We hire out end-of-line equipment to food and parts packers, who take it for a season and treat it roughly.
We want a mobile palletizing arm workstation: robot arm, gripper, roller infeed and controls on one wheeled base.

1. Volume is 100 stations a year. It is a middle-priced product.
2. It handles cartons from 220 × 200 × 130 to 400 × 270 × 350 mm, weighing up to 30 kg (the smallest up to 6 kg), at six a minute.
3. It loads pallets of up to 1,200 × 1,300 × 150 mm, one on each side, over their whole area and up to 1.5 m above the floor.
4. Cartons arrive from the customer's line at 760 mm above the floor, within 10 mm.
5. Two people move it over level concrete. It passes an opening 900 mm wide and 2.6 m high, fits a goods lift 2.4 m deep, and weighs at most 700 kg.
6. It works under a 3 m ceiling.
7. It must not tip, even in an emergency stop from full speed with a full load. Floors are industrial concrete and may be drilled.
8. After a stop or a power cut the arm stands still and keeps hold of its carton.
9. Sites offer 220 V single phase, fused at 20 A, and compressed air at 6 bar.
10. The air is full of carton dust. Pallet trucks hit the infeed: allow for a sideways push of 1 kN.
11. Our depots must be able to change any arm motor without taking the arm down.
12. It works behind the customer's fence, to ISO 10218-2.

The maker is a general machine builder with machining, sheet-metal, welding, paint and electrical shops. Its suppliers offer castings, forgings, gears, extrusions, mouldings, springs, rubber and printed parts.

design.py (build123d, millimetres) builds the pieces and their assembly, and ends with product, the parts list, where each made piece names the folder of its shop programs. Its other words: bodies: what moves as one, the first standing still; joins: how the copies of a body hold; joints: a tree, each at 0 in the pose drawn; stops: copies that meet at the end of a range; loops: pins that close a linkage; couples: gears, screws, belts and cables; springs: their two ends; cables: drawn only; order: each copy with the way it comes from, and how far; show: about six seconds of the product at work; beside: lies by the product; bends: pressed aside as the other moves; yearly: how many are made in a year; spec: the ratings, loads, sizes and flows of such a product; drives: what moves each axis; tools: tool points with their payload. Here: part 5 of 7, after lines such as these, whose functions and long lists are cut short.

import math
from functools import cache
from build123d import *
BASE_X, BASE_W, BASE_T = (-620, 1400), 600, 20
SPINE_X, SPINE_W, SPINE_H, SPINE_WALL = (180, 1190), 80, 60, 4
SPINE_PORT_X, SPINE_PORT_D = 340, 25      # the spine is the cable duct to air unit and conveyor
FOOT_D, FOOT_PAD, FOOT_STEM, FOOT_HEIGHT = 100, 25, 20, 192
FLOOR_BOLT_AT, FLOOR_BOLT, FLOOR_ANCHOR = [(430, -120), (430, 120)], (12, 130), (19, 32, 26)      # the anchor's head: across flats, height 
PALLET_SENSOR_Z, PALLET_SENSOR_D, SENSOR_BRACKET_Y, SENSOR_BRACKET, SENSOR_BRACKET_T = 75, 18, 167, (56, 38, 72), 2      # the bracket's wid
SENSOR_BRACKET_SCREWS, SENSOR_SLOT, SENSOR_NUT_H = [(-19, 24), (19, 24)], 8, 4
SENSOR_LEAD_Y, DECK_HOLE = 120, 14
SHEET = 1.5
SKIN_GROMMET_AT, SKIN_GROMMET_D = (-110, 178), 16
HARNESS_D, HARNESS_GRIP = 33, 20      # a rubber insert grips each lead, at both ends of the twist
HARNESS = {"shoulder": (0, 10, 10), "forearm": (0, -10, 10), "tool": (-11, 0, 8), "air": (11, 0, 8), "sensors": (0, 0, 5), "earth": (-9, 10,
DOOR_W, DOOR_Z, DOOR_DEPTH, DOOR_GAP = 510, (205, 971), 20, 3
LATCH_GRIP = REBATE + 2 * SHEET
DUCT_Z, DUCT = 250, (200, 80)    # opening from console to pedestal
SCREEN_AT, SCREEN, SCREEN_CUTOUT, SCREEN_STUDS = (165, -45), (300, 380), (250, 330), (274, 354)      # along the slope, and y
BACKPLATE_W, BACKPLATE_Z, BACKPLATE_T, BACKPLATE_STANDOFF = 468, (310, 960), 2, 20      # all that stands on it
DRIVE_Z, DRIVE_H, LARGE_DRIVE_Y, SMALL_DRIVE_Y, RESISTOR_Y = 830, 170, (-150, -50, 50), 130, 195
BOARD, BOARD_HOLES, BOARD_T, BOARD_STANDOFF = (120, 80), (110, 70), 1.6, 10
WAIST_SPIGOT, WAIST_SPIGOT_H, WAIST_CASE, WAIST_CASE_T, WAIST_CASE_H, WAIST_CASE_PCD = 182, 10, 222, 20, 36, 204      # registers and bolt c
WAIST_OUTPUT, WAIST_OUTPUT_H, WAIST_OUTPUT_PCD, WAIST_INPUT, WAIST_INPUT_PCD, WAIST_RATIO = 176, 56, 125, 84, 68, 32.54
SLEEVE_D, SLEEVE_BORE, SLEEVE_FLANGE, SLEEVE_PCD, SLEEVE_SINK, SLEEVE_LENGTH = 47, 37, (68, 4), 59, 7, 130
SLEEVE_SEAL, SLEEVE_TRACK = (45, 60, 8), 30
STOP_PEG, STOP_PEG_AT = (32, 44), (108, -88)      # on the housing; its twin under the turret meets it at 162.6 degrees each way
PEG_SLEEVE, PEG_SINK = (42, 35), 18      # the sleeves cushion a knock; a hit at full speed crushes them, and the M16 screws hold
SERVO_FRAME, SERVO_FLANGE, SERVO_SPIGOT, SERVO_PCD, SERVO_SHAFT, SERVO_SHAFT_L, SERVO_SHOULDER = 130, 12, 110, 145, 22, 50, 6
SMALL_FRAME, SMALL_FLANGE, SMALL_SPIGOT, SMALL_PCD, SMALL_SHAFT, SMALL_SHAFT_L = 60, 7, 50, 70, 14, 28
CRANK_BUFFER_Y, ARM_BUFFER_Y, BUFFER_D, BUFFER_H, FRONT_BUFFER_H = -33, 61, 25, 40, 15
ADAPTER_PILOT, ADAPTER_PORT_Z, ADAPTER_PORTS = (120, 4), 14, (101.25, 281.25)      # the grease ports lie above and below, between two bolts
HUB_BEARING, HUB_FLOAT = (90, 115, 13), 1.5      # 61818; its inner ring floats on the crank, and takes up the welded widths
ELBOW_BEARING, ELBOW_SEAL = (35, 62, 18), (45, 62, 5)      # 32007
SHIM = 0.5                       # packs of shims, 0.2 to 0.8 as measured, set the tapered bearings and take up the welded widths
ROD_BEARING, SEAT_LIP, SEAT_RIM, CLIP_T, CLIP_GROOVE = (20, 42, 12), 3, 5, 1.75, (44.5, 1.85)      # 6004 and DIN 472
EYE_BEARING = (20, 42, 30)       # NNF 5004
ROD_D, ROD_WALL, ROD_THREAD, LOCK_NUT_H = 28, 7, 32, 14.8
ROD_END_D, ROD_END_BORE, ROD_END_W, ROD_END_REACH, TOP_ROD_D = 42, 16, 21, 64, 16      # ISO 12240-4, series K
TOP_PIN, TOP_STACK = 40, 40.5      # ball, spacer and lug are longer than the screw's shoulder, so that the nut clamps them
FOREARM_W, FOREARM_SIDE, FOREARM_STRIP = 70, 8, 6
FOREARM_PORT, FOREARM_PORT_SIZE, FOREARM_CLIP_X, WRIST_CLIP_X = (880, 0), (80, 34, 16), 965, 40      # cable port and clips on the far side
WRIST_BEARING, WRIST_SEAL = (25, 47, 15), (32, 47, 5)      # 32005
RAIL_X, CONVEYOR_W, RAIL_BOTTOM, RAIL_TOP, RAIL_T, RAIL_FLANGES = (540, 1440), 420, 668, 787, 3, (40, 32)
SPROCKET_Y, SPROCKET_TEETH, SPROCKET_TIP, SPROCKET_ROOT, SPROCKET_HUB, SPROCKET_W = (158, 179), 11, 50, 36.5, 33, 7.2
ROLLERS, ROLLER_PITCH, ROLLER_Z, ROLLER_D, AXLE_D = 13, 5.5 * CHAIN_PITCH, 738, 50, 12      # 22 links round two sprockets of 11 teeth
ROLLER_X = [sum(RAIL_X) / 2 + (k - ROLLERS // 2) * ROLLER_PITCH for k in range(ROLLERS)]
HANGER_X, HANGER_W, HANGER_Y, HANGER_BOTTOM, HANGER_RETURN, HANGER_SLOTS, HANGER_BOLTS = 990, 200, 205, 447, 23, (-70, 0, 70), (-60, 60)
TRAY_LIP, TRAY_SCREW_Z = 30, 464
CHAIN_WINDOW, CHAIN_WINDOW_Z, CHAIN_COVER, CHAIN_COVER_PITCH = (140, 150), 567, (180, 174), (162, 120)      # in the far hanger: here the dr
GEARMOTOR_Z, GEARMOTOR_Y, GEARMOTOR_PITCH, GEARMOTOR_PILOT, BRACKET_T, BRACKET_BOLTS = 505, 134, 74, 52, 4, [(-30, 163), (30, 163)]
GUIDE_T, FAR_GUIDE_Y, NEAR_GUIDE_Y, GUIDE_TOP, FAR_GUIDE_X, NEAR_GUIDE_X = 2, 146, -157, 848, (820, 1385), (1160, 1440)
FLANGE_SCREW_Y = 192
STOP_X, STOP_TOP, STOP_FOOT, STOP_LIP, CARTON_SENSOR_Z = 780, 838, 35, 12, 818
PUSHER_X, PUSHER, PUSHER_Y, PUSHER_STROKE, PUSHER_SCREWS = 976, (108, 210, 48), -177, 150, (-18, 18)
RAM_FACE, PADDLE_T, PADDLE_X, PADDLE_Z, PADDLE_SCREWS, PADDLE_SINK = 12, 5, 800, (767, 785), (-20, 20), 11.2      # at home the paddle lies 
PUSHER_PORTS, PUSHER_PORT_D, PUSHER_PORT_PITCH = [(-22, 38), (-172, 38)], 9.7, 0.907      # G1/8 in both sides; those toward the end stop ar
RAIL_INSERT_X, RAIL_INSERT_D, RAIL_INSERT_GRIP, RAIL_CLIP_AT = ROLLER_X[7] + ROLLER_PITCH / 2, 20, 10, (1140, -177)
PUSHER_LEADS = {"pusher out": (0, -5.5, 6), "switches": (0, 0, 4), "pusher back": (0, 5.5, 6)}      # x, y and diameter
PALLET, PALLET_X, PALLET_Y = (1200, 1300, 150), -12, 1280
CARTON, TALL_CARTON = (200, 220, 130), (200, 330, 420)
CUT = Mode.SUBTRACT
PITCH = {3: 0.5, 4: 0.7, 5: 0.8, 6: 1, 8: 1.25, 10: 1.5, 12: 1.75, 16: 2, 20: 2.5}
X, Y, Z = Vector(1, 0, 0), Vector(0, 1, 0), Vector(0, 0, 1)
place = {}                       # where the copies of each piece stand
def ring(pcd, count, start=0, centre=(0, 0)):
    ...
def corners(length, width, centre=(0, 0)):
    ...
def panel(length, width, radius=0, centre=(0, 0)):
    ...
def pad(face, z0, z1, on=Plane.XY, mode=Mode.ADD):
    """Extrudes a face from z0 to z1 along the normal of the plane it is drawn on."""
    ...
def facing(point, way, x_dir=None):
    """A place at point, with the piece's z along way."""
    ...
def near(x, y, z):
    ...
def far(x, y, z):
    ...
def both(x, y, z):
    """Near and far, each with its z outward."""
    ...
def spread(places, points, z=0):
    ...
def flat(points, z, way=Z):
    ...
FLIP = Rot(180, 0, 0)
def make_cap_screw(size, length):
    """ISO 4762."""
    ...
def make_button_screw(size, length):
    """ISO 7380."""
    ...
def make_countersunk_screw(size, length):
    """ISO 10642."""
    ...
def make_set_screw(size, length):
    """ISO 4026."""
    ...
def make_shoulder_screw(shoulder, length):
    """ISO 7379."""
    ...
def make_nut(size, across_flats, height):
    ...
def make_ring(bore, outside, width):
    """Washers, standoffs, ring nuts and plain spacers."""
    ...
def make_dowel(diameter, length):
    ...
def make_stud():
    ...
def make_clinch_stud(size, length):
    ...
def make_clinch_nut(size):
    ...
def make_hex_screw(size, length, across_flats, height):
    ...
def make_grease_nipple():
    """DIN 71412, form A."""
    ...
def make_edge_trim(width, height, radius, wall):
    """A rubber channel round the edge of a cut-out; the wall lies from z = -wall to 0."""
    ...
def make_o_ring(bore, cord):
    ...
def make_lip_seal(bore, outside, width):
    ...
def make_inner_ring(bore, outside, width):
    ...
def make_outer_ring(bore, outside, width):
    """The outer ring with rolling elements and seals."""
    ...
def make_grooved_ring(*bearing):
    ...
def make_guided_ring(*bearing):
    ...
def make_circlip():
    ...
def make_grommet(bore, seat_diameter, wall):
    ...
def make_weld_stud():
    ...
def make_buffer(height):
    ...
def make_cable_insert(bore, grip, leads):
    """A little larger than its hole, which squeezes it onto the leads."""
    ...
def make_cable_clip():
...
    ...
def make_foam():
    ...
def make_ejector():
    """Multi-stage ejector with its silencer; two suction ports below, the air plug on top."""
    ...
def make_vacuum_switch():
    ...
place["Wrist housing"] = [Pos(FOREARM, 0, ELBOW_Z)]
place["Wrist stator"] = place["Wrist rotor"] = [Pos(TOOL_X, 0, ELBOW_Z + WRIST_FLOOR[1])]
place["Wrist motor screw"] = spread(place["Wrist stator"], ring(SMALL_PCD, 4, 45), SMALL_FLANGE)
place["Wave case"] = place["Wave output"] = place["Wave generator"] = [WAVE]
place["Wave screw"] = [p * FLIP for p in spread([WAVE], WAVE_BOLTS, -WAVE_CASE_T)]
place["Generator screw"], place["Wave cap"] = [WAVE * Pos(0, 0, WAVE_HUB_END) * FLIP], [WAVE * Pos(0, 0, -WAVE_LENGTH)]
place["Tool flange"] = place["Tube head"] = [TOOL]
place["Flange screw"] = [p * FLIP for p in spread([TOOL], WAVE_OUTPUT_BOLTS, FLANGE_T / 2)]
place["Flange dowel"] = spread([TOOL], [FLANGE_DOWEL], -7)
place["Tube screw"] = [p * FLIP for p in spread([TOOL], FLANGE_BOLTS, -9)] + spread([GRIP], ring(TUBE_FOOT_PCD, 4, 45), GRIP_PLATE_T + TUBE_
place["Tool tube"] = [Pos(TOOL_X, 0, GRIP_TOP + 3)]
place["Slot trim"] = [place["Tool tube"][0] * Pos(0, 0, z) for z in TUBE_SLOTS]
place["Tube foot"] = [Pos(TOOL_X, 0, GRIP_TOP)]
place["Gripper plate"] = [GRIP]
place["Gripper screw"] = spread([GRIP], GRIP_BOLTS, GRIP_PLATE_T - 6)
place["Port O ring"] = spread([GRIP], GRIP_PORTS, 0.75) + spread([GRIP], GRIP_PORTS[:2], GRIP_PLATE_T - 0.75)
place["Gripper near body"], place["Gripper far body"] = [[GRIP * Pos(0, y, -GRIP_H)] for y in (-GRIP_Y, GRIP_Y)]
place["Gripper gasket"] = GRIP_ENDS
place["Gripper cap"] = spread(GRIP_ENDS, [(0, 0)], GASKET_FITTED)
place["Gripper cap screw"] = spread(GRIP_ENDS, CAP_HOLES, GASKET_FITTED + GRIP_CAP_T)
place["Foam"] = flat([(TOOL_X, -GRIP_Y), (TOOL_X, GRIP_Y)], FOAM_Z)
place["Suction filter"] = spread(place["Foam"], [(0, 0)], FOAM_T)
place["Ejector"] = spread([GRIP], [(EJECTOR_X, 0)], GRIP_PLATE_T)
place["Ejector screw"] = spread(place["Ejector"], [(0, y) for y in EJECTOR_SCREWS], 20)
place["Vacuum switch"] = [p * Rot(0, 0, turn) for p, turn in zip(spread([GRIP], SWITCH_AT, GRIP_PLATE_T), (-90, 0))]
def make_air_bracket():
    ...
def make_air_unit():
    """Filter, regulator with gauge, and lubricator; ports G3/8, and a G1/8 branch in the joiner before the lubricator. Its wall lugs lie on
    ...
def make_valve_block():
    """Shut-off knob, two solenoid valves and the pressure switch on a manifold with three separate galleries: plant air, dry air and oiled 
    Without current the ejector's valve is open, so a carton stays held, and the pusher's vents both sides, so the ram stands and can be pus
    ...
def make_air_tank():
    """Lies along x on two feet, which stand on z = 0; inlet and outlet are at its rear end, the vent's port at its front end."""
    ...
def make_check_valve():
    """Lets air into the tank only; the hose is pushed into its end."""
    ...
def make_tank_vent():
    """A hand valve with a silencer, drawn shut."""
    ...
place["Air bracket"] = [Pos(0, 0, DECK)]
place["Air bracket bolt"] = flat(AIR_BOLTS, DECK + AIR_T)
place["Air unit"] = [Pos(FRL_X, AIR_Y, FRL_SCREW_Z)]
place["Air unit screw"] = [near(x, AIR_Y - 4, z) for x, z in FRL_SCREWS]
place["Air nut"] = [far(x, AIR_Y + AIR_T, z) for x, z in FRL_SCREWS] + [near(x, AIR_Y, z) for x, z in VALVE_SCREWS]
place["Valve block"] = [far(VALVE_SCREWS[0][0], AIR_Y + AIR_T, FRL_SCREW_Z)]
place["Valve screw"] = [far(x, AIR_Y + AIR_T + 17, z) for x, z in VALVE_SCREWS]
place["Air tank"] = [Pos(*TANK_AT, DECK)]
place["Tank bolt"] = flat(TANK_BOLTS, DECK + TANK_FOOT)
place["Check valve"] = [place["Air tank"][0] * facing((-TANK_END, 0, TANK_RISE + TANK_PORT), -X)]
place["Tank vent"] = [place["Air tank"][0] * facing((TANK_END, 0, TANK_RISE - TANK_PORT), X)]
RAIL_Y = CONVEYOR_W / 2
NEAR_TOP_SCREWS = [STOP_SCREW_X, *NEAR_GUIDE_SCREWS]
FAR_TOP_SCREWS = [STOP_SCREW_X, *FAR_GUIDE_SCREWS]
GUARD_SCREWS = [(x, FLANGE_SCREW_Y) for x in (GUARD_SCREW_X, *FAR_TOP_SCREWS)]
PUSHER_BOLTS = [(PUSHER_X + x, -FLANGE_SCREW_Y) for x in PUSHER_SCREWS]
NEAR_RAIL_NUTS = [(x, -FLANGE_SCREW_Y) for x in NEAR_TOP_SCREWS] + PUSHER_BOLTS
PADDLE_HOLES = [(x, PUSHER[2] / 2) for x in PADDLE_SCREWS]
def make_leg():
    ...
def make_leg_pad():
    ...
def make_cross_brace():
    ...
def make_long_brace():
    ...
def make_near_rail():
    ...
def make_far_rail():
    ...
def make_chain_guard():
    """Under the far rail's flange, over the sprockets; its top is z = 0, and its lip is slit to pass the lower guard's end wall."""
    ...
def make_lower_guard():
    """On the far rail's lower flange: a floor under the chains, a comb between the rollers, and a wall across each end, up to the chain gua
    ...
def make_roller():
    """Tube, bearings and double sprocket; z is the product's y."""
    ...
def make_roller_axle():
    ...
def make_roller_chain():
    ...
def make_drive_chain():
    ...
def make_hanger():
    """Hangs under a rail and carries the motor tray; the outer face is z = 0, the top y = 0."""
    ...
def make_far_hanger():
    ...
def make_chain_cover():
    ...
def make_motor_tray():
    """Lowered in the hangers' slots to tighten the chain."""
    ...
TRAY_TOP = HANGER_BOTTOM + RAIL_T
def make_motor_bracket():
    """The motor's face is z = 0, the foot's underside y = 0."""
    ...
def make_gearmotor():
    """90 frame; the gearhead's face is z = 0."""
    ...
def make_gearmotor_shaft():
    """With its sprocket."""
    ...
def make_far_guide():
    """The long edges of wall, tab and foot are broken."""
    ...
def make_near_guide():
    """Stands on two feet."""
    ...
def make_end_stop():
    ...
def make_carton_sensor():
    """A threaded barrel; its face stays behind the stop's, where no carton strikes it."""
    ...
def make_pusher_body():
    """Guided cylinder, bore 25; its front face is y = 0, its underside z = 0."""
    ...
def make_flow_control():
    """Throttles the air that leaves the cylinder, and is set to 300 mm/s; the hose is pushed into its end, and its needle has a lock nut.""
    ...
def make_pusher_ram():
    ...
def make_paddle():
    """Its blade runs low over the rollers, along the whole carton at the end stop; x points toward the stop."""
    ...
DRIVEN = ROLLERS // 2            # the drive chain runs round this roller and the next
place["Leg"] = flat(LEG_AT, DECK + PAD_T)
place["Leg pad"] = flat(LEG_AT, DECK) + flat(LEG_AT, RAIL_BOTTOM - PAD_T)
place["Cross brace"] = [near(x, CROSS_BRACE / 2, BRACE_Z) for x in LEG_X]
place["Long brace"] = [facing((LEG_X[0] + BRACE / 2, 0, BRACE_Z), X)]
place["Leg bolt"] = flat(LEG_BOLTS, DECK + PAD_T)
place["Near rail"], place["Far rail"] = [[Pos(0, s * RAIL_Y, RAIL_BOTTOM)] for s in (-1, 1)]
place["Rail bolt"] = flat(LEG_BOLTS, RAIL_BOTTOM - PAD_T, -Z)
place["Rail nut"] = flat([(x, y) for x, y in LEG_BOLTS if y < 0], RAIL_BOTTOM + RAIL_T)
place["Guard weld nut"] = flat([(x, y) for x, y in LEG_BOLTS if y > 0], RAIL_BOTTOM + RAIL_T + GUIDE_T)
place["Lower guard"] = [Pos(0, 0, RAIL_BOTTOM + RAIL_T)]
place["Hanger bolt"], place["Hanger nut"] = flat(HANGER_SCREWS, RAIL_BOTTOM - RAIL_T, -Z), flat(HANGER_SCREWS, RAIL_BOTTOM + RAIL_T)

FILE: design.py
place["Guide nut"] = flat(NEAR_RAIL_NUTS, RAIL_TOP - RAIL_T, -Z)
place["Chain guard"] = [Pos(0, 0, RAIL_TOP - RAIL_T)]
place["Guard nut"] = flat(GUARD_SCREWS, RAIL_TOP - RAIL_T - GUIDE_T, -Z)
place["Guard screw"] = flat(GUARD_SCREWS[:1], RAIL_TOP)
place["Roller"] = place["Roller axle"] = [far(x, 0, ROLLER_Z) for x in ROLLER_X]
place["Axle screw"] = [both(x, RAIL_Y, ROLLER_Z)[k] for k in (0, 1) for x in ROLLER_X]
place["Roller chain"] = [near(x, SPROCKET_Y[k % 2], ROLLER_Z) for k, x in enumerate(ROLLER_X[:-1]) if k not in (0, DRIVEN)]
place["Drive chain"] = [near(ROLLER_X[DRIVEN], SPROCKET_Y[0], ROLLER_Z)]
place["Hanger"], place["Far hanger"] = [far(HANGER_X, -HANGER_Y, RAIL_BOTTOM)], [near(HANGER_X, HANGER_Y, RAIL_BOTTOM)]
place["Chain cover"] = [far(HANGER_X, HANGER_Y, CHAIN_WINDOW_Z)]
place["Chain cover screw"] = spread(place["Chain cover"], corners(*CHAIN_COVER_PITCH), SHEET)
place["Chain cover nut"] = [p * FLIP for p in spread(place["Chain cover"], corners(*CHAIN_COVER_PITCH), -RAIL_T)]
place["Motor tray"] = [Pos(HANGER_X, 0, HANGER_BOTTOM)]
place["Tray screw"] = [both(HANGER_X + x, HANGER_Y, TRAY_SCREW_Z)[k] for k in (0, 1) for x in HANGER_SLOTS]
place["Tray nut"] = [p * FLIP for p in spread(place["Tray screw"], [(0, 0)], -2 * RAIL_T) + spread(place["Motor tray"], BRACKET_BOLTS)]
place["Motor bracket"] = [far(HANGER_X, GEARMOTOR_Y, TRAY_TOP)]
place["Bracket screw"] = spread(place["Motor tray"], BRACKET_BOLTS, RAIL_T + BRACKET_T)
place["Gearmotor"] = place["Gearmotor shaft"] = [far(HANGER_X, GEARMOTOR_Y, GEARMOTOR_Z)]
place["Gearmotor screw"] = spread(place["Gearmotor"], corners(GEARMOTOR_PITCH, GEARMOTOR_PITCH), BRACKET_T)
place["Far guide"] = place["Near guide"] = [Pos(0, 0, RAIL_TOP)]
place["End stop"] = [Pos(STOP_X, 0, RAIL_TOP)]
place["Guide screw"] = flat([(x, -FLANGE_SCREW_Y) for x in NEAR_TOP_SCREWS] + [(x, FLANGE_SCREW_Y) for x in FAR_TOP_SCREWS], RAIL_TOP + GUIDE_T)
place["Carton sensor"] = [facing((STOP_X - 1, 0, CARTON_SENSOR_Z), X)]
place["Sensor boss"] = [facing((STOP_X - GUIDE_T, 0, CARTON_SENSOR_Z), -X)]
place["Sensor nut"] = spread(place["Sensor boss"], [(0, 0)], 10)
place["Pusher body"] = place["Pusher ram"] = [Pos(PUSHER_X, PUSHER_Y, RAIL_TOP)]
place["Pusher screw"] = flat(PUSHER_BOLTS, RAIL_TOP + PUSHER[2] - 7)
place["Flow control"] = [facing((PUSHER_X + PUSHER[0] / 2, PUSHER_Y + y, RAIL_TOP + z), X) for y, z in PUSHER_PORTS]
place["Rail insert"] = [Pos(RAIL_INSERT_X, -FLANGE_SCREW_Y, RAIL_TOP)]
place["Cable clip"] += [Pos(*RAIL_CLIP_AT, RAIL_BOTTOM + RAIL_T) * Rot(0, 0, 180)]
place["Clip stud"], place["Clip nut"] = [Pos(*RAIL_CLIP_AT, RAIL_BOTTOM)], [Pos(*RAIL_CLIP_AT, RAIL_BOTTOM + RAIL_T + 2)]
place["Paddle"] = [far(PUSHER_X, PUSHER_Y + RAM_FACE, RAIL_TOP)]
place["Paddle screw"] = spread(place["Paddle"], PADDLE_HOLES, PADDLE_T)


# ================================================================ pallets and cartons
def make_pallet():
    """A closed deck with a skirt, ribbed below."""
    length, width, height = PALLET
    with BuildPart() as pallet:
        pad(panel(length, width, 3), 0, height)
        for centre in corners(length / 2 - 3, width / 2 - 3):
            pad(panel(length / 2 - 9, width / 2 - 9, 3, centre), 0, height - 8, mode=CUT)
    return pallet.part


@cache
def make_carton(length, width, height):
    with BuildPart() as carton:
        pad(panel(length, width, 3), 0, height)
        pad(panel(length - 8, width - 8), 4, height - 4, mode=CUT)
    return carton.part


def on_pallet(side, along, across, size):
    """At a corner of the near (-1) or far (1) pallet."""
    return Pos(PALLET_X + along * (PALLET[0] - size[0]) / 2, side * (PALLET_Y + across * (PALLET[1] - size[1]) / 2), PALLET[2])


place["Pallet"] = flat([(PALLET_X, -PALLET_Y), (PALLET_X, PALLET_Y)], 0)
place["Carton"] = [on_pallet(*spot, CARTON) for spot in ((-1, -1, -1), (-1, -1, 1), (-1, 1, -1), (1, -1, -1), (1, -1, 1))]
place["Tall carton"] = [on_pallet(-1, 1, 1, TALL_CARTON)]


def placed(name, piece):
    return [spot * piece for spot in place[name]]


if __name__ == "__main__":
    assembly = Compound(children=[
        *placed("Base plate", make_base_plate()),  # Base plate
        *placed("Spine", make_spine()),  # Spine
        *placed("Levelling foot", make_levelling_foot()),  # Levelling foot
        *placed("Floor anchor", make_floor_anchor()),  # Floor anchor
        *placed("Floor bolt", make_cap_screw(*FLOOR_BOLT)),  # Floor bolt
        *placed("Foot nut", make_nut(20, 30, 18)),  # Foot nut
        *placed("Caster", make_caster()),  # Caster
        *placed("Caster wheel", make_caster_wheel()),  # Caster wheel
        *placed("Caster screw", make_cap_screw(8, 16)),  # Caster screw
        *placed("Spine bush", make_spine_bush()),  # Spine bush
        *placed("Spine grommet", make_grommet(22, SPINE_PORT_D, SPINE_WALL)),  # Spine grommet
        *placed("Sensor bracket", make_sensor_bracket()),  # Sensor bracket
        *placed("Sensor bracket screw", make_cap_screw(5, 10)),  # Sensor bracket screw
        *placed("Pallet sensor", make_pallet_sensor()),  # Pallet sensor
        *placed("Pallet sensor nut", make_nut(PALLET_SENSOR_D, 24, SENSOR_NUT_H)),  # Pallet sensor nut
        *placed("Deck insert", make_cable_insert(DECK_HOLE, BASE_T, [(0, 0, 4)])),  # Deck insert
        *placed("Bolt sensor", make_bolt_sensor()),  # Bolt sensor
        *placed("Sensor screw", make_cap_screw(4, 20)),  # Sensor screw
        *placed("Pedestal foot", make_pedestal_foot()),  # Pedestal foot
        *placed("Pedestal post", make_pedestal_post()),  # Pedestal post
        *placed("Pedestal head", make_pedestal_head()),  # Pedestal head
        *placed("Skin strip", make_skin_strip()),  # Skin strip
        *placed("Pedestal bolt", make_cap_screw(12, 35)),  # Pedestal bolt
        *placed("Pedestal skin", make_pedestal_skin()),  # Pedestal skin
        *placed("Skin screw", make_button_screw(5, 10)),  # Skin screw
        *placed("Skin grommet", make_grommet(0, SKIN_GROMMET_D, SHEET)),  # Skin grommet
        *placed("Harness bracket", make_harness_bracket()),  # Harness bracket
        *placed("Harness bolt", make_cap_screw(8, 16)),  # Harness bolt
        *placed("Harness clamp", make_harness_clamp()),  # Harness clamp
        *placed("Harness insert", make_cable_insert(HARNESS_D, HARNESS_GRIP, HARNESS.values())),  # Harness insert
        *placed("Harness screw", make_cap_screw(5, 10)),  # Harness screw
        *placed("Harness nut", make_clinch_nut(5)),  # Harness nut
        *placed("Motor cover", make_motor_cover()),  # Motor cover
        *placed("Cover screw", make_button_screw(5, 10)),  # Cover screw
        *placed("Cover nut", make_clinch_nut(5)),  # Cover nut
        *placed("Pedestal lid", make_pedestal_lid()),  # Pedestal lid
        *placed("Lid screw", make_button_screw(5, 10)),  # Lid screw
        *placed("Pallet lamp", make_pallet_lamp()),  # Pallet lamp
        *placed("Service plate", make_service_plate()),  # Service plate
        *placed("Service screw", make_button_screw(5, 10)),  # Service screw
        *placed("Status lamp", make_panel_device(8, 25, 11, 3)),  # Status lamp
        *placed("Lamp nut", make_ring(8, 12, 5)),  # Lamp nut
        *placed("Pendant socket", make_panel_device(16, 22, 22, 5, -4)),  # Pendant socket
        *placed("Socket nut", make_ring(16, 22, 5)),  # Socket nut
        *placed("Plinth", make_plinth()),  # Plinth
        *placed("Console shell", make_console_shell()),  # Console shell
        *placed("Sill", make_sill()),  # Sill
        *placed("Lintel", make_lintel()),  # Lintel
        *placed("Hinge nut", make_clinch_nut(6)),  # Hinge nut
        *placed("Door frame", make_door_frame()),  # Door frame
        *placed("Door seal", make_door_seal()),  # Door seal
        *placed("Door strike", make_door_strike()),  # Door strike
        *placed("Console roof", make_console_roof()),  # Console roof
        *placed("Console bolt", make_cap_screw(8, 16)),  # Console bolt
        *placed("Hood", make_hood()),  # Hood
        *placed("Hood strip", make_hood_strip()),  # Hood strip
        *placed("Hood screw", make_button_screw(5, 10)),  # Hood screw
        *placed("Touch screen", make_touch_screen()),  # Touch screen
        *placed("Screen nut", make_nut(4, 7, 3.2)),  # Screen nut
        *placed("Reset button", make_panel_device(22, 40, 29, 12, 3)),  # Reset button
        *placed("Start button", make_panel_device(22, 40, 29, 12, 3)),  # Start button
        *placed("Stop button", make_stop_button()),  # Stop button
        *placed("Hood nut", make_ring(22, 29, 5)),  # Hood nut
        *placed("USB socket", make_panel_device(22, 24, 27, 4)),  # USB socket
        *placed("USB nut", make_ring(22, 29, 5)),  # USB nut
        *placed("Door", make_door()),  # Door
        *placed("Hinge screw", make_shoulder_screw(8, 6)),  # Hinge screw
        *placed("Hinge washer", make_ring(8.4, 12, DOOR_GAP)),  # Hinge washer
        *placed("Power lamp", make_panel_device(22, 40, 29, 12, 3)),  # Power lamp
        *placed("Key switch", make_key_switch()),  # Key switch
        *placed("Isolator", make_isolator()),  # Isolator
        *placed("Latch body", make_latch_body()),  # Latch body
        *placed("Latch handle", make_latch_handle()),  # Latch handle
        *placed("Latch cam", make_latch_cam()),  # Latch cam
        *placed("Cam screw", make_button_screw(5, 10)),  # Cam screw
        *placed("Door nut", make_ring(22, 29, 5)),  # Door nut
        *placed("Duct trim", make_edge_trim(*DUCT, 20, SHEET)),  # Duct trim
        *placed("Filter fan", make_filter_fan()),  # Filter fan
        *placed("Outlet filter", make_outlet_filter()),  # Outlet filter
        *placed("Port plate", make_port_plate()),  # Port plate
        *placed("Network socket", make_panel_device(22, 30, 27, 4, -3)),  # Network socket
        *placed("Mains inlet", make_panel_device(32, 35, 38, 4, -3)),  # Mains inlet
        *placed("Network nut", make_ring(22, 29, 5)),  # Network nut
        *placed("Inlet nut", make_ring(32, 40, 5)),  # Inlet nut
        *placed("Fence socket", make_panel_device(16, 22, 22, 5, -4)),  # Fence socket

        *placed("Fence nut", make_ring(16, 22, 5)),  # Fence nut
        *placed("Backplate", make_backplate()),  # Backplate
        *placed("Backplate standoff", make_ring(6, 8.7, BACKPLATE_STANDOFF)),  # Backplate standoff
        *placed("Backplate screw", make_button_screw(6, 10)),  # Backplate screw
        *placed("Large drive", make_servo_drive(80, 180)),  # Large drive
        *placed("Small drive", make_servo_drive(45, 150)),  # Small drive
        *placed("Brake resistor", make_finned_unit(40, DRIVE_H, 26)),  # Brake resistor
        *placed("Controller", make_finned_unit(170, 120, 70)),  # Controller
        *placed("Line filter", make_line_filter()),  # Line filter
        *placed("Unit screw", make_cap_screw(4, 8)),  # Unit screw
        *placed("DIN rail", make_din_rail()),  # DIN rail
        *placed("Rail screw", make_button_screw(4, 8)),  # Rail screw
        *placed("Backplate nut", make_clinch_nut(4)),  # Backplate nut
        *placed("Earth stud", make_weld_stud()),  # Earth stud
        *placed("Earth lug", make_earth_lug()),  # Earth lug
        *placed("Earth nut", make_nut(4, 7, 3.2)),  # Earth nut
        *placed("Earth screw", make_button_screw(4, 8)),  # Earth screw
        *placed("Terminal block", make_rail_module("Terminal block")),  # Terminal block
        *placed("Breaker", make_rail_module("Breaker")),  # Breaker
        *placed("Contactor", make_rail_module("Contactor")),  # Contactor
        *placed("Safety relay", make_rail_module("Safety relay")),  # Safety relay
        *placed("Power supply", make_rail_module("Power supply")),  # Power supply
        *placed("Speed controller", make_rail_module("Speed controller")),  # Speed controller
        *placed("Board standoff", make_ring(3, 4.2, BOARD_STANDOFF)),  # Board standoff
        *placed("Output board", make_output_board()),  # Output board
        *placed("Board screw", make_cap_screw(3, 8)),  # Board screw
        *placed("Waist housing", make_waist_housing()),  # Waist housing
        *placed("Housing dowel", make_dowel(10, 32)),  # Housing dowel
        *placed("Housing bolt", make_cap_screw(12, 30)),  # Housing bolt
        *placed("Grease nipple", make_grease_nipple()),  # Grease nipple
        *placed("Tub plug", make_set_screw(8, 8)),  # Tub plug
        *placed("Sleeve seal", make_lip_seal(*SLEEVE_SEAL)),  # Sleeve seal
        *placed("Pinion", make_pinion()),  # Pinion
        *placed("Pinion washer", make_pinion_washer()),  # Pinion washer
        *placed("Pinion screw", make_cap_screw(6, 16)),  # Pinion screw
        *placed("Centre gear", make_centre_gear()),  # Centre gear
        *placed("Gear screw", make_cap_screw(5, 22)),  # Gear screw
        *placed("Waist O ring", make_o_ring(WAIST_SPIGOT, 2.5)),  # Waist O ring
        *placed("Waist reducer case", make_waist_case()),  # Waist reducer case
        *placed("Waist reducer output", make_waist_output()),  # Waist reducer output
        *placed("Waist reducer input", make_waist_input()),  # Waist reducer input
        *placed("Waist case bolt", make_cap_screw(10, 35)),  # Waist case bolt
        *placed("Cable sleeve", make_cable_sleeve()),  # Cable sleeve
        *placed("Sleeve O ring", make_o_ring(SLEEVE_D, 2.5)),  # Sleeve O ring
        *placed("Sleeve screw", make_button_screw(4, 12)),  # Sleeve screw
        *placed("Turret plate", make_turret_plate()),  # Turret plate
        *placed("Turret cheek", make_turret_cheek()),  # Turret cheek
        *placed("Far cheek", make_far_cheek()),  # Far cheek
        *placed("Rear wall", make_rear_wall()),  # Rear wall
        *placed("Front wall", make_front_wall()),  # Front wall
        *placed("Barrel", make_barrel()),  # Barrel
        *placed("Spring post", make_spring_post()),  # Spring post
        *placed("Post screw", make_cap_screw(6, 30)),  # Post screw
        *placed("Level lug", make_level_lug()),  # Level lug
        *placed("Turret bolt", make_cap_screw(10, 35)),  # Turret bolt
        *placed("Stop peg", make_stop_peg()),  # Stop peg
        *placed("Peg screw", make_cap_screw(16, 45)),  # Peg screw
        *placed("Peg sleeve", make_ring(STOP_PEG[0] - 1, *PEG_SLEEVE)),  # Peg sleeve
        *placed("Buffer", make_buffer(BUFFER_H)),  # Buffer
        *placed("Front buffer", make_buffer(FRONT_BUFFER_H)),  # Front buffer
        *placed("Hatch", make_hatch()),  # Hatch
        *placed("Hatch screw", make_button_screw(4, 8)),  # Hatch screw
        *placed("Junction box", make_junction_box()),  # Junction box
        *placed("Junction screw", make_cap_screw(4, 20)),  # Junction screw
        *placed("Conduit", make_conduit()),  # Conduit
        *placed("Reducer case", make_reducer_case()),  # Reducer case
        *placed("Reducer output", make_reducer_output()),  # Reducer output
        *placed("Reducer input", make_reducer_input()),  # Reducer input
        *placed("Bolt seal", make_o_ring(10, 2)),  # Bolt seal
        *placed("Output bolt", make_cap_screw(10, 100)),  # Output bolt
        *placed("Output dowel", make_output_dowel()),  # Output dowel
        *placed("Adapter O ring", make_o_ring(ADAPTER_PILOT[0], 2.5)),  # Adapter O ring
        *placed("Motor adapter", make_motor_adapter()),  # Motor adapter
        *placed("Adapter plug", make_set_screw(6, 8)),  # Adapter plug
        *placed("Reducer bolt", make_cap_screw(6, 50)),  # Reducer bolt
        *placed("Servo stator", make_servo_stator()),  # Servo stator
        *placed("Servo cover", make_servo_cover()),  # Servo cover
        *placed("Servo rotor", make_servo_rotor()),  # Servo rotor
        *placed("Motor O ring", make_o_ring(SERVO_SPIGOT, 2.5)),  # Motor O ring
        *placed("Servo bolt", make_cap_screw(8, 25)),  # Servo bolt
        *placed("Arm near plate", make_arm_near_plate()),  # Arm near plate
        *placed("Arm far plate", make_arm_far_plate()),  # Arm far plate
        *placed("Rear web", make_rear_web()),  # Rear web
        *placed("Front web", make_front_web()),  # Front web
        *placed("Clamp bar", make_clamp_bar()),  # Clamp bar
        *placed("Cable clamp", make_cable_clamp()),  # Cable clamp
        *placed("Clamp screw", make_cap_screw(5, 25)),  # Clamp screw
        *placed("Hub outer ring", make_guided_ring(*HUB_BEARING)),  # Hub outer ring
        *placed("Hub inner ring", make_grooved_ring(*HUB_BEARING)),  # Hub inner ring
        *placed("Elbow seal", make_lip_seal(*ELBOW_SEAL)),  # Elbow seal
        *placed("Elbow outer ring", make_outer_ring(*ELBOW_BEARING)),  # Elbow outer ring
        *placed("Elbow inner ring", make_inner_ring(*ELBOW_BEARING)),  # Elbow inner ring
        *placed("Elbow shim", make_ring(54, 61.9, SHIM)),  # Elbow shim
        *placed("Elbow cap", make_elbow_cap()),  # Elbow cap
        *placed("Cap screw", make_cap_screw(6, 16)),  # Cap screw
        *placed("Spring bush", make_spring_bush()),  # Spring bush
        *placed("Hook bush", make_hook_bush()),  # Hook bush
        *placed("Spring washer", make_spring_washer()),  # Spring washer
        *placed("Spring screw", make_cap_screw(10, 35)),  # Spring screw
        *placed("Balancing spring", make_spring()),  # Balancing spring
        *placed("Crank", make_crank()),  # Crank
        *placed("Rod eye", make_rod_eye()),  # Rod eye
        *placed("Drive rod", make_drive_rod()),  # Drive rod
        *placed("Rod nut", make_nut(16, 24, LOCK_NUT_H)),  # Rod nut
        *placed("Rod stud", make_stud()),  # Rod stud
        *placed("Level rod", make_level_rod()),  # Level rod
        *placed("Rocker", make_rocker()),  # Rocker
        *placed("Eye outer ring", make_guided_ring(*EYE_BEARING)),  # Eye outer ring
        *placed("Eye inner ring", make_grooved_ring(*EYE_BEARING)),  # Eye inner ring
        *placed("Rod outer ring", make_outer_ring(*ROD_BEARING)),  # Rod outer ring
        *placed("Rod inner ring", make_inner_ring(*ROD_BEARING)),  # Rod inner ring
        *placed("Rocker outer ring", make_outer_ring(*ROD_BEARING)),  # Rocker outer ring
        *placed("Rocker inner ring", make_inner_ring(*ROD_BEARING)),  # Rocker inner ring
        *placed("Circlip", make_circlip()),  # Circlip
        *placed("Crank pin", make_crank_pin()),  # Crank pin
        *placed("Level pin", make_level_pin()),  # Level pin
        *placed("Pin spacer", make_pin_spacer()),  # Pin spacer
        *placed("Pin washer", make_pin_washer()),  # Pin washer
        *placed("Tail pin", make_tail_pin()),  # Tail pin
        *placed("Tail sleeve", make_tail_sleeve()),  # Tail sleeve
        *placed("Wrist shaft", make_wrist_shaft()),  # Wrist shaft
        *placed("Wrist sleeve", make_wrist_sleeve()),  # Wrist sleeve
        *placed("Wrist spacer", make_wrist_spacer()),  # Wrist spacer
        *placed("Shaft screw", make_button_screw(4, 12)),  # Shaft screw
        *placed("Pin screw", make_cap_screw(8, 16)),  # Pin screw
        *placed("Tail shim", make_ring(25, 35, SHIM)),  # Tail shim
        *placed("Wrist shim", make_ring(25, 35, SHIM)),  # Wrist shim
        *placed("Top rod", make_top_rod()),  # Top rod
        *placed("Rod end", make_rod_end()),  # Rod end
        *placed("Rod end ball", make_rod_end_ball()),  # Rod end ball
        *placed("Top rod nut", make_nut(16, 24, 8)),  # Top rod nut
        *placed("Rocker screw", make_shoulder_screw(ROD_END_BORE, TOP_PIN)),  # Rocker screw
        *placed("Lug screw", make_shoulder_screw(ROD_END_BORE, TOP_PIN)),  # Lug screw
        *placed("Lug washer", make_ring(13, 24, 2.5)),  # Lug washer
        *placed("Lug nut", make_nut(12, 18, 10.8)),  # Lug nut
        *placed("Rocker spacer", make_rocker_spacer()),  # Rocker spacer
        *placed("Lug spacer", make_lug_spacer()),  # Lug spacer
        *placed("Forearm near side", make_forearm_near_side()),  # Forearm near side
        *placed("Forearm far side", make_forearm_far_side()),  # Forearm far side
        *placed("Port trim", make_edge_trim(*FOREARM_PORT_SIZE, FOREARM_SIDE)),  # Port trim
        *placed("Forearm top", make_forearm_top()),  # Forearm top
        *placed("Forearm bottom", make_forearm_bottom()),  # Forearm bottom
        *placed("Elbow boss", make_elbow_boss()),  # Elbow boss
        *placed("Nose boss", make_nose_boss()),  # Nose boss
        *placed("Elbow shaft", make_elbow_shaft()),  # Elbow shaft
        *placed("Elbow screw", make_set_screw(8, 12)),  # Elbow screw
        *placed("Cable clip", make_cable_clip()),  # Cable clip
        *placed("Clip screw", make_button_screw(5, 10)),  # Clip screw
        *placed("Elbow spacer", make_elbow_spacer()),  # Elbow spacer
        *placed("Wrist outer ring", make_outer_ring(*WRIST_BEARING)),  # Wrist outer ring
        *placed("Wrist inner ring", make_inner_ring(*WRIST_BEARING)),  # Wrist inner ring
        *placed("Wrist seal", make_lip_seal(*WRIST_SEAL)),  # Wrist seal
        *placed("Wrist housing", make_wrist_housing()),  # Wrist housing
        *placed("Wrist stator", make_wrist_stator()),  # Wrist stator
        *placed("Wrist rotor", make_wrist_rotor()),  # Wrist rotor
        *placed("Wrist motor screw", make_cap_screw(5, 20)),  # Wrist motor screw
        *placed("Wave case", make_wave_case()),  # Wave case
        *placed("Wave output", make_wave_output()),  # Wave output
        *placed("Wave generator", make_wave_generator()),  # Wave generator
        *placed("Wave screw", make_cap_screw(3, 25)),  # Wave screw
        *placed("Generator screw", make_button_screw(5, 12)),  # Generator screw
        *placed("Wave cap", make_wave_cap()),  # Wave cap
        *placed("Tool flange", make_tool_flange()),  # Tool flange
        *placed("Tube head", make_tube_head()),  # Tube head
        *placed("Flange screw", make_cap_screw(3, 12)),  # Flange screw
        *placed("Flange dowel", make_dowel(6, 16)),  # Flange dowel
        *placed("Tube screw", make_cap_screw(6, 20)),  # Tube screw
        *placed("Tool tube", make_tool_tube()),  # Tool tube
        *placed("Slot trim", make_slot_trim()),  # Slot trim
        *placed("Tube foot", make_tube_foot()),  # Tube foot
        *placed("Gripper plate", make_gripper_plate()),  # Gripper plate
        *placed("Gripper screw", make_cap_screw(5, 22)),  # Gripper screw
        *placed("Port O ring", make_o_ring(10, 2)),  # Port O ring
        *placed("Gripper near body", make_gripper_near_body()),  # Gripper near body
        *placed("Gripper far body", make_gripper_far_body()),  # Gripper far body
        *placed("Gripper gasket", make_gripper_gasket()),  # Gripper gasket
        *placed("Gripper cap", make_gripper_cap()),  # Gripper cap
        *placed("Gripper cap screw", make_button_screw(4, 20)),  # Gripper cap screw
        *placed("Suction filter", make_suction_filter()),  # Suction filter
        *placed("Foam", make_foam()),  # Foam
        *placed("Ejector", make_ejector()),  # Ejector
        *placed("Ejector screw", make_cap_screw(4, 30)),  # Ejector screw
        *placed("Vacuum switch", make_vacuum_switch()),  # Vacuum switch
        *placed("Air bracket", make_air_bracket()),  # Air bracket
        *placed("Air bracket bolt", make_cap_screw(8, 16)),  # Air bracket bolt
        *placed("Air unit", make_air_unit()),  # Air unit
        *placed("Air unit screw", make_cap_screw(5, 10)),  # Air unit screw
        *placed("Air nut", make_clinch_nut(5)),  # Air nut
        *placed("Valve block", make_valve_block()),  # Valve block
        *placed("Valve screw", make_cap_screw(5, 22)),  # Valve screw
        *placed("Air tank", make_air_tank()),  # Air tank
        *placed("Tank bolt", make_cap_screw(8, 16)),  # Tank bolt
        *placed("Check valve", make_check_valve()),  # Check valve
        *placed("Tank vent", make_tank_vent()),  # Tank vent
        *placed("Leg", make_leg()),  # Leg
        *placed("Leg pad", make_leg_pad()),  # Leg pad
        *placed("Cross brace", make_cross_brace()),  # Cross brace
        *placed("Long brace", make_long_brace()),  # Long brace
        *placed("Leg bolt", make_cap_screw(8, 25)),  # Leg bolt
        *placed("Near rail", make_near_rail()),  # Near rail
        *placed("Far rail", make_far_rail()),  # Far rail
        *placed("Rail bolt", make_cap_screw(8, 25)),  # Rail bolt
        *placed("Rail nut", make_nut(8, 13, 6.8)),  # Rail nut
        *placed("Hanger bolt", make_hex_screw(6, 12, 10, 4)),  # Hanger bolt
        *placed("Hanger nut", make_clinch_nut(6)),  # Hanger nut
        *placed("Guide nut", make_clinch_nut(6)),  # Guide nut
        *placed("Chain guard", make_chain_guard()),  # Chain guard
        *placed("Lower guard", make_lower_guard()),  # Lower guard
        *placed("Guard weld nut", make_nut(8, 14, 6.5)),  # Guard weld nut
        *placed("Guard nut", make_clinch_nut(6)),  # Guard nut
        *placed("Guard screw", make_button_screw(6, 12)),  # Guard screw
        *placed("Roller", make_roller()),  # Roller
        *placed("Roller axle", make_roller_axle()),  # Roller axle
        *placed("Axle screw", make_button_screw(6, 12)),  # Axle screw
        *placed("Roller chain", make_roller_chain()),  # Roller chain
        *placed("Drive chain", make_drive_chain()),  # Drive chain
        *placed("Hanger", make_hanger()),  # Hanger
        *placed("Far hanger", make_far_hanger()),  # Far hanger
        *placed("Chain cover", make_chain_cover()),  # Chain cover
        *placed("Chain cover screw", make_button_screw(5, 10)),  # Chain cover screw
        *placed("Chain cover nut", make_clinch_nut(5)),  # Chain cover nut
        *placed("Motor tray", make_motor_tray()),  # Motor tray
        *placed("Tray screw", make_button_screw(6, 10)),  # Tray screw
        *placed("Tray nut", make_clinch_nut(6)),  # Tray nut
        *placed("Motor bracket", make_motor_bracket()),  # Motor bracket
        *placed("Bracket screw", make_cap_screw(6, 12)),  # Bracket screw
        *placed("Gearmotor", make_gearmotor()),  # Gearmotor
        *placed("Gearmotor shaft", make_gearmotor_shaft()),  # Gearmotor shaft
        *placed("Gearmotor screw", make_cap_screw(6, 16)),  # Gearmotor screw
        *placed("Far guide", make_far_guide()),  # Far guide
        *placed("Near guide", make_near_guide()),  # Near guide
        *placed("End stop", make_end_stop()),  # End stop
        *placed("Guide screw", make_button_screw(6, 12)),  # Guide screw
        *placed("Carton sensor", make_carton_sensor()),  # Carton sensor
        *placed("Sensor boss", make_ring(12, 18, 10)),  # Sensor boss
        *placed("Sensor nut", make_ring(12, 18, 5)),  # Sensor nut
        *placed("Pusher body", make_pusher_body()),  # Pusher body
        *placed("Pusher ram", make_pusher_ram()),  # Pusher ram
        *placed("Pusher screw", make_cap_screw(6, 50)),  # Pusher screw
        *placed("Flow control", make_flow_control()),  # Flow control
        *placed("Rail insert", make_cable_insert(RAIL_INSERT_D, RAIL_INSERT_GRIP, PUSHER_LEADS.values())),  # Rail insert
        *placed("Clip stud", make_clinch_stud(5, 12)),  # Clip stud
        *placed("Clip nut", make_nut(5, 8, 4.7)),  # Clip nut
        *placed("Paddle", make_paddle()),  # Paddle
        *placed("Paddle screw", make_countersunk_screw(5, 12)),  # Paddle screw
        *placed("Pallet", make_pallet()),  # Pallet
        *placed("Carton", make_carton(*CARTON)),  # Carton
        *placed("Tall carton", make_carton(*TALL_CARTON)),  # Tall carton
    ])

# ================================================================ the product
def copies(*names):
    """Copy names: all of a piece, or a single one as it is written."""
    return [c for name in names for c in ([f"{name}-{k + 1}" for k in range(len(place[name]))] if name in place else [name])]


def some(name, *numbers):
    return [f"{name}-{k}" for k in numbers]


def side_of(k, *names):
    """The near (0) or far (1) half of the copies."""
    return [c for name in names for c in copies(name)[k * len(place[name]) // 2:(k + 1) * len(place[name]) // 2]]


def made(material, finish, *names):
    return {name: {"folder": name.lower().replace(" ", "_"), "material": material, "finish": finish} for name in names}


def standard(size, *names, finish="blackened steel"):
    return {name: {"bought": size, "finish": finish} for name in names}


def unit(title, finish, grams, material="mild steel S235", **more):
    return {"bought": title, "finish": finish, "grams": grams, "material": material, **more}


def threads(size, start, end, points=((0, 0),), male=False, pitch=None, on=Plane.XY):
    return [{"male": male, "d": size, "pitch": pitch or PITCH[size], "from": list(on.from_local_coords((*p, start))), "to": list(on.from_local_coords((*p, end)))} for p in points]


def device(title, finish, grams, thread, pitch=1.5):
    return unit(title, finish, grams, "PA6-GF30 V0", threads=threads(thread, 0, -12, male=True, pitch=pitch))


def ring_nut(size, pitch=1.5):
    return unit(f"panel ring nut M{size}x{pitch}", "black plastic", 3, "PA6-GF30", threads=threads(size, 0, 5, pitch=pitch))


YELLOW, GREY, BRIGHT, ZINC = "#c4922f paint", "#c3c6c8 paint", "#c9cbcd paint", "zinc steel"
STEEL, SHEET_STEEL, ALUMINIUM = "mild steel S235", "steel DC01", "aluminium 6061-T6"
LARGE_SERVO = "AC servo motor 130 frame 220 V 1.5 kW 6 N m 2500 rpm, shaft seal, 24 V brake, 17-bit absolute encoder"
SMALL_SERVO = "AC servo motor 60 frame 220 V 200 W 0.64 N m 3000 rpm, 24 V brake, 17-bit absolute encoder"
# The shoulder reducers have the diameter, ratio and ratings of a catalogue size; their steps and bolt circles are drawn to the barrels
WAIST_REDUCER = "hollow cycloidal reducer size 50C, ratio 32.54, 490 N m, with main bearings and seals"
ARM_REDUCER = "cycloidal reducer size 170, ratio 141, 495 N m, with main bearings and seals"
# 30 kg at 4 m/s2 tilt the tool with 76 N m, and 91 if picked 50 off centre
WAVE_REDUCER = "strain wave reducer size 17, hat type, ratio 80, 29 N m, with crossed roller bearing for 124 N m of tilt"
GEARMOTOR = "gear motor 90 frame 220 V 90 W, ratio 15, with 08B sprocket"
PUSHER_CYLINDER = "guided air cylinder 25 x 150 with two end switches"
ROLLER = "conveyor roller 50 x 414 with 08B double sprocket, on ball bearings"
LATCH = "quarter-turn cabinet latch with swing handle"
ROCKER_BEARING = "sealed angular contact ball bearing 7004 AC 20 x 42 x 12"
EYE_ROLLERS = "sealed full-complement cylindrical roller bearing NNF 5004 20 x 42 x 30"
ROD_END = "rod end ISO 12240-4 K 16, female M16"

pieces = {
    **made(STEEL, GREY, "Base plate", "Spine", "Pedestal foot", "Pedestal post", "Pedestal head", "Skin strip", "Harness bracket", "Turret plate", "Turret cheek", "Far cheek", "Rear wall", "Front wall",
           "Barrel", "Spring post", "Level lug", "Drive rod", "Level rod", "Top rod", "Tube head", "Tube foot", "Tool tube", "Leg", "Leg pad", "Cross brace", "Long brace", "Motor bracket"),
    **made(SHEET_STEEL, YELLOW, "Pedestal skin", "Motor cover", "Pedestal lid", "Plinth", "Console shell", "Sill", "Lintel", "Door frame", "Door strike", "Console roof", "Hood", "Door"),
    **made(STEEL, YELLOW, "Hood strip"),
    **made(SHEET_STEEL, BRIGHT, "Air bracket", "Hanger", "Far hanger", "Chain cover", "Motor tray"),
    **made("structural steel S355", BRIGHT, "Near rail", "Far rail"),
    **made("stainless steel 304", "stainless steel", "Service plate", "Port plate", "Hatch", "Far guide", "Near guide", "End stop", "Chain guard", "Lower guard", "Paddle", "Sensor bracket"),
    **made("galvanised steel DX51D", ZINC, "Backplate"),
    **made("FR4", "green", "Output board"),
    **made("cast iron", GREY, "Waist housing"),
    **made("ductile iron", GREY, "Crank"),
    **made("aluminium A356", GREY, "Wrist housing"),
    **made("case-hardening steel 16MnCr5", "steel", "Pinion", "Centre gear"),
    **made("acetal (POM)", "black plastic", "Cable clamp"),
    **made(ALUMINIUM, GREY, "Arm near plate", "Arm far plate", "Front web", "Rear web", "Rocker", "Elbow boss", "Nose boss"),
    **made("aluminium 5052-H32", GREY, "Forearm near side", "Forearm far side", "Forearm top", "Forearm bottom"),
    **made(ALUMINIUM, "aluminium", "Motor adapter", "Gripper plate"),
    **made(ALUMINIUM, "#8e9194 paint", "Gripper cap"),
    **made("aluminium 6063-T6", "aluminium", "Gripper near body", "Gripper far body"),
    **made("steel C45", GREY, "Rod eye"),
    **made("steel C45", "steel", "Cable sleeve"),
    **made("steel C45", ZINC, "Pinion washer", "Pin washer", "Spring washer", "Spring bush", "Pin spacer", "Rocker spacer", "Lug spacer", "Elbow spacer", "Wrist spacer", "Tool flange"),
    **made("alloy steel 42CrMo4", ZINC, "Elbow cap", "Elbow shaft", "Crank pin", "Level pin", "Tail pin", "Tail sleeve", "Wrist shaft", "Wrist sleeve", "Stop peg"),
    **made("rubber EPDM", "black rubber", "Gripper gasket", "Clamp bar"),
    **made("foam", "#3d4042 plastic", "Foam"),
    **made("felt", "#3d4042 plastic", "Suction filter"),

    # Every screw on turret, arm and tool goes in with threadlocker
    **standard("ISO4762 M3x8", "Board screw"),
    **standard("ISO4762 M3x12", "Flange screw"),
    **standard("ISO4762 M3x25", "Wave screw"),
    **standard("ISO4762 M4x8", "Unit screw"),
    **standard("ISO4762 M4x20", "Sensor screw", "Junction screw"),
    **standard("ISO4762 M4x30", "Ejector screw"),
    **standard("ISO4762 M5x10", "Air unit screw", "Harness screw", "Sensor bracket screw"),
    **standard("ISO4762 M5x20", "Wrist motor screw"),
    **standard("ISO4762 M5x22", "Gear screw", "Valve screw", "Gripper screw"),
    **standard("ISO4762 M5x25", "Clamp screw"),
    **standard("ISO4762 M6x12", "Bracket screw"),
    **standard("ISO4762 M6x16", "Cap screw", "Pinion screw", "Gearmotor screw"),
    **standard("ISO4762 M6x20", "Tube screw"),
    **standard("ISO4762 M6x30", "Post screw"),
    **standard("ISO4762 M6x50", "Reducer bolt", "Pusher screw"),
    **standard("ISO4762 M8x16", "Caster screw", "Console bolt", "Harness bolt", "Air bracket bolt", "Tank bolt", "Pin screw"),
    **standard("ISO4762 M8x25", "Leg bolt", "Rail bolt", finish=ZINC),
    **standard("ISO4762 M8x25", "Servo bolt"),
    **standard("ISO4762 M10x35", "Turret bolt", "Waist case bolt", "Spring screw"),
    **standard("ISO4762 M10x100 12.9", "Output bolt"),
    **standard("ISO4762 M12x30", "Housing bolt"),
    **standard("ISO4762 M12x35", "Pedestal bolt"),
    **standard("ISO4762 M12x130", "Floor bolt", finish=ZINC),
    **standard("ISO4762 M16x45", "Peg screw"),
    **standard("ISO7380 M4x8", "Hatch screw", "Rail screw", "Earth screw"),
    **standard("ISO7380 M4x12", "Sleeve screw", "Shaft screw"),
    **standard("ISO7380 M4x20", "Gripper cap screw"),
    **standard("ISO7380 M5x10", "Skin screw", "Service screw", "Cover screw", "Lid screw", "Hood screw", "Cam screw", "Clip screw", "Chain cover screw", finish=ZINC),
    **standard("ISO7380 M5x12", "Generator screw"),
    **standard("ISO7380 M6x10", "Backplate screw", "Tray screw", finish=ZINC),
    **standard("ISO7380 M6x12", "Guide screw", "Guard screw", finish=ZINC),
    **standard("ISO7380 M6x12", "Axle screw"),
    **standard("ISO4017 M6x12", "Hanger bolt", finish=ZINC),
    **standard("ISO10642 M5x12", "Paddle screw", finish=ZINC),
    **standard("ISO4026 M6x8", "Adapter plug"),      # the grease plugs go in with thread sealant
    **standard("ISO4026 M8x8", "Tub plug"),
    **standard("ISO4026 M8x12", "Elbow screw"),
    **standard("ISO4032 M4", "Screen nut", "Earth nut", finish=ZINC),
    **standard("ISO4032 M5", "Clip nut", finish=ZINC),
    **standard("ISO4032 M8", "Rail nut", finish=ZINC),
    **standard("ISO4032 M16", "Rod nut", finish=ZINC),
    **standard("ISO4032 M12", "Lug nut", finish=ZINC),
    **standard("ISO7089 M12", "Lug washer", finish=ZINC),
    **standard("ISO4035 M16", "Top rod nut", finish=ZINC),
    **standard("ISO4032 M20", "Foot nut", finish=ZINC),
    **standard("ROD M16x65", "Rod stud", finish=ZINC),
    **standard("ISO2338 10x32", "Housing dowel", finish="steel"),
    **standard("ISO2338 6x16", "Flange dowel", finish="steel"),
    **standard("CLINCH M4", "Backplate nut", finish=ZINC),
    **standard("CLINCH M5", "Harness nut", "Cover nut", "Air nut", "Chain cover nut", finish=ZINC),
    **standard("CLINCH M6", "Hinge nut", "Guide nut", "Guard nut", "Hanger nut", "Tray nut", finish=ZINC),
    **standard("STUD M5x12", "Clip stud", finish=ZINC),
    **standard("STANDOFF M6x20", "Backplate standoff", finish=ZINC),
    **standard("STANDOFF M3x10", "Board standoff", finish=ZINC),
    **standard("BEARING 6004", "Rod inner ring", "Rod outer ring", finish="steel"),
    **standard("ORING 182x2.5", "Waist O ring", finish="black rubber"),
    **standard("ORING 120x2.5", "Adapter O ring", finish="black rubber"),
    **standard("ORING 110x2.5", "Motor O ring", finish="black rubber"),
    **standard("ORING 47x2.5", "Sleeve O ring", finish="black rubber"),
    **standard("ORING 10x2", "Port O ring", "Bolt seal", finish="black rubber"),

    "Levelling foot": unit("levelling foot M20 x 165, pad 100", "#d5d7d9 paint", 1100, threads=threads(FOOT_STEM, FOOT_HEIGHT, FOOT_PAD + 15, male=True)),
    "Floor anchor": {"bought": "concrete screw anchor 12 x 85 with an M12 coupler head", "finish": ZINC, "material": "mild steel S235",
                     "threads": threads(FLOOR_BOLT[0], FLOOR_ANCHOR[1], FLOOR_ANCHOR[1] - FLOOR_ANCHOR[2])},
    "Bolt sensor": unit("inductive proximity sensor 24 V PNP, 3 mm", "black plastic", 25, "PBT-GF30"),
    # The casters hang clear of the floor while the feet are down; their swivels and wheels are drawn fixed
    "Caster": unit("swivel caster 75 with brake, 200 kg", "#3a3c3e paint", 750),
    "Caster wheel": unit("swivel caster 75 with brake, 200 kg", "#2c2e30 plastic", 200, "PA6"),
    "Pallet sensor": unit("photo-electric sensor M18 24 V PNP with background suppression, 600 mm", "#9a9da0 plastic", 60, "brass C260", threads=threads(PALLET_SENSOR_D, 0, -42, male=True, pitch=1)),
    "Pallet sensor nut": unit("thin hexagon nut M18x1", "#9a9da0 plastic", 8, "brass C260", threads=threads(PALLET_SENSOR_D, 0, SENSOR_NUT_H, pitch=1)),
    "Carton sensor": unit("photo-electric sensor M12 24 V PNP", "#9a9da0 plastic", 30, "brass C260", threads=threads(12, 0, -30, male=True, pitch=1)),
    "Sensor boss": unit("round weld nut M12x1", "stainless steel", 11, "stainless steel 304", threads=threads(12, 0, 10, pitch=1)),
    "Guard weld nut": unit("hexagon weld nut DIN 929 M8", "stainless steel", 6, "stainless steel 304", threads=threads(8, 0, 6.5)),
    "Pallet lamp": unit("LED signal lamp 24 V 1 W, M12 stem", "#d8d2cc plastic", 60, "PC", threads=threads(12, 0, -20, male=True)),
    "Status lamp": device("LED indicator 8 mm 24 V", "#8d9a8a plastic", 6, 8, 0.75),
    "Pendant socket": device("teach pendant socket M16, 12 poles", "black plastic", 25, 16),
    "Network socket": device("RJ45 panel socket 22 mm", "black plastic", 25, 22),
    "Fence socket": device("safety circuit socket M16, 8 poles", "black plastic", 25, 16),
    "USB socket": device("USB panel socket 22 mm with cap", "#c8641e plastic", 20, 22),
    "Mains inlet": device("mains panel inlet 250 V 25 A, 2 poles and earth", "black plastic", 70, 32),
    "Start button": device("push button 22 mm 24 V, green", "#4fa83d plastic", 35, 22),
    "Reset button": device("push button 22 mm 24 V, yellow", "#d9cf3a plastic", 35, 22),
    "Stop button": device("emergency stop button 22 mm, two break contacts", "#d3273c plastic", 60, 22),
    "Power lamp": device("illuminated push button 22 mm 24 V, green", "#7fc45a plastic", 35, 22),
    "Key switch": device("key selector switch 22 mm 24 V, teach and run", "#e2c25a plastic", 45, 22),
    "Isolator": device("door isolator switch 250 V 32 A, 2 poles", "black plastic", 220, 22),
    "Lamp nut": ring_nut(8, 0.75), "Sensor nut": ring_nut(12, 1), "Socket nut": ring_nut(16), "Fence nut": ring_nut(16), "Inlet nut": ring_nut(32),
    "Hood nut": ring_nut(22), "Door nut": ring_nut(22), "Network nut": ring_nut(22), "USB nut": ring_nut(22),
    "Touch screen": unit("touch panel 15 inch 24 V 20 W", "#0c0c0e plastic", 2600, "PC-ABS V0", threads=threads(4, 0, -10, corners(*SCREEN_STUDS), male=True)),
    "Latch body": unit(LATCH, "#d5d7d9 paint", 120, "zinc", threads=threads(22, 0, -16, male=True, pitch=1.5)),
    "Latch handle": unit(LATCH, "#d5d7d9 paint", 110, "zinc", threads=threads(5, -LATCH_GRIP - 3, 7 - LATCH_GRIP)),
    "Latch cam": unit("latch cam, reach 48", ZINC, 25),
    "Hinge screw": unit("shoulder screw 8 x 6 M6", "blackened steel", 9, threads=threads(6, -6, -17, male=True)),
    "Hinge washer": unit("nylon spacer 8.4 x 12 x 3", "white plastic", 0.3, "PA6"),
    "Door seal": unit("self-adhesive foam sealing strip 6 x 8, closed to a ring", "black rubber", 25, "foam"),
    "Filter fan": unit("filter fan 150, 24 V 8 W", "#d9dbdc plastic", 520, "ABS V0"),
    "Outlet filter": unit("outlet filter 150", "#d9dbdc plastic", 160, "ABS V0"),
    "Large drive": unit("servo drive 220 V 1.5 kW, 8 A rated, 24 A peak, EtherCAT, safe torque off, brake relay, chopper", "#33363a plastic", 1800, "PC-ABS V0"),
    "Small drive": unit("servo drive 220 V 200 W, 1.6 A rated, 6 A peak, EtherCAT, safe torque off, brake relay, chopper", "#33363a plastic", 900, "PC-ABS V0"),
    "Brake resistor": unit("braking resistor 40 ohm 200 W with thermal cut-out", "aluminium", 450, ALUMINIUM),
    "Controller": unit("robot controller 24 V 25 W, EtherCAT, 16 inputs, 16 outputs", "#55595e paint", 1300, ALUMINIUM),
    "Line filter": unit("mains filter 250 V 20 A with surge protector", "steel", 450),
    "DIN rail": unit("DIN rail 35 x 7.5 x 420", ZINC, 140),
    "Terminal block": unit("DIN rail clip terminal blocks 32 A, 9 ways with earth", "#8c9096 plastic", 110, "PA6 V0"),
    "Breaker": unit("DIN rail clip circuit breaker 250 V C20, 2 poles", "white plastic", 220, "PA6 V0"),
    "Contactor": unit("DIN rail clip contactor 25 A, coil 24 V", "#44474b plastic", 400, "PA6 V0"),
    "Safety relay": unit("DIN rail clip configurable safety relay 24 V, six two-channel inputs, delayed contacts", "#e0c020 plastic", 200, "PA6 V0"),
    "Power supply": unit("DIN rail clip power supply 220 V to 24 V 10 A", "aluminium", 1000, ALUMINIUM),
    "Speed controller": unit("DIN rail clip motor speed controller 220 V 120 W with run input", "#33363a plastic", 600, "PC-ABS V0"),
    "Earth stud": unit("earth weld stud M4x10 with contact flange", "steel", 2, threads=threads(4, 10, 1, male=True)),
    "Harness clamp": unit("saddle cable clamp 33", "black plastic", 15, "PA6"),
    "Harness insert": unit("slit cable insert 33 x 20 for six leads", "black rubber", 14, "rubber EPDM"),
    "Deck insert": unit("slit cable insert 14 x 20 for one lead", "black rubber", 4, "rubber EPDM"),
    "Rail insert": unit("slit cable insert 20 x 10 for three leads", "black rubber", 4, "rubber EPDM"),
    "Cable clip": unit("rubber-lined cable clip DIN 3016 16 x 12", "black rubber", 7),
    "Slot trim": unit("edge trim for 3 sheet, closed to a ring", "black rubber", 2, "rubber EPDM"),
    "Skin grommet": unit("blind grommet 16", "black rubber", 2, "rubber EPDM"),

    "Spine bush": unit("ribbed cable outlet insert for box tube 80 x 60", "#b9bcbf plastic", 20, "PA6"),
    "Spine grommet": unit("cable grommet 22 x 25", "black rubber", 3, "rubber EPDM"),
    "Duct trim": unit("edge trim for 1.5 sheet, closed to a ring", "black rubber", 25, "rubber EPDM"),
    "Port trim": unit("oval cable grommet 80 x 34 for an 8 wall", "black rubber", 8, "rubber EPDM"),
    "Earth lug": unit("ring terminal M4 for the earth wire", "brass", 2, "brass C260"),

    "Servo stator": unit(LARGE_SERVO, "#74767a paint", 4200, ALUMINIUM),
    "Servo cover": unit(LARGE_SERVO, "#2a2c2c paint", 1900, ALUMINIUM),
    "Servo rotor": unit(LARGE_SERVO, "steel", 2100, threads=threads(6, -SERVO_SHAFT_L, 16 - SERVO_SHAFT_L)),
    "Wrist stator": unit(SMALL_SERVO, "#1e1f20 paint", 950, ALUMINIUM),
    "Wrist rotor": unit(SMALL_SERVO, "steel", 250, threads=threads(5, -SMALL_SHAFT_L, 12 - SMALL_SHAFT_L)),
    "Waist reducer case": unit(WAIST_REDUCER, BRIGHT, 4700),
    "Waist reducer output": unit(WAIST_REDUCER, BRIGHT, 6600, threads=threads(10, WAIST_OUTPUT_H, WAIST_OUTPUT_H - 22, WAIST_OUTPUT_BOLTS) + threads(4, SLEEVE_SEAT, SLEEVE_SEAT - 10, SLEEVE_SCREWS)),
    "Waist reducer input": unit(WAIST_REDUCER, "steel", 1500, threads=threads(5, WAIST_INPUT_END, WAIST_INPUT_END + 12, ring(WAIST_INPUT_PCD, 6))),
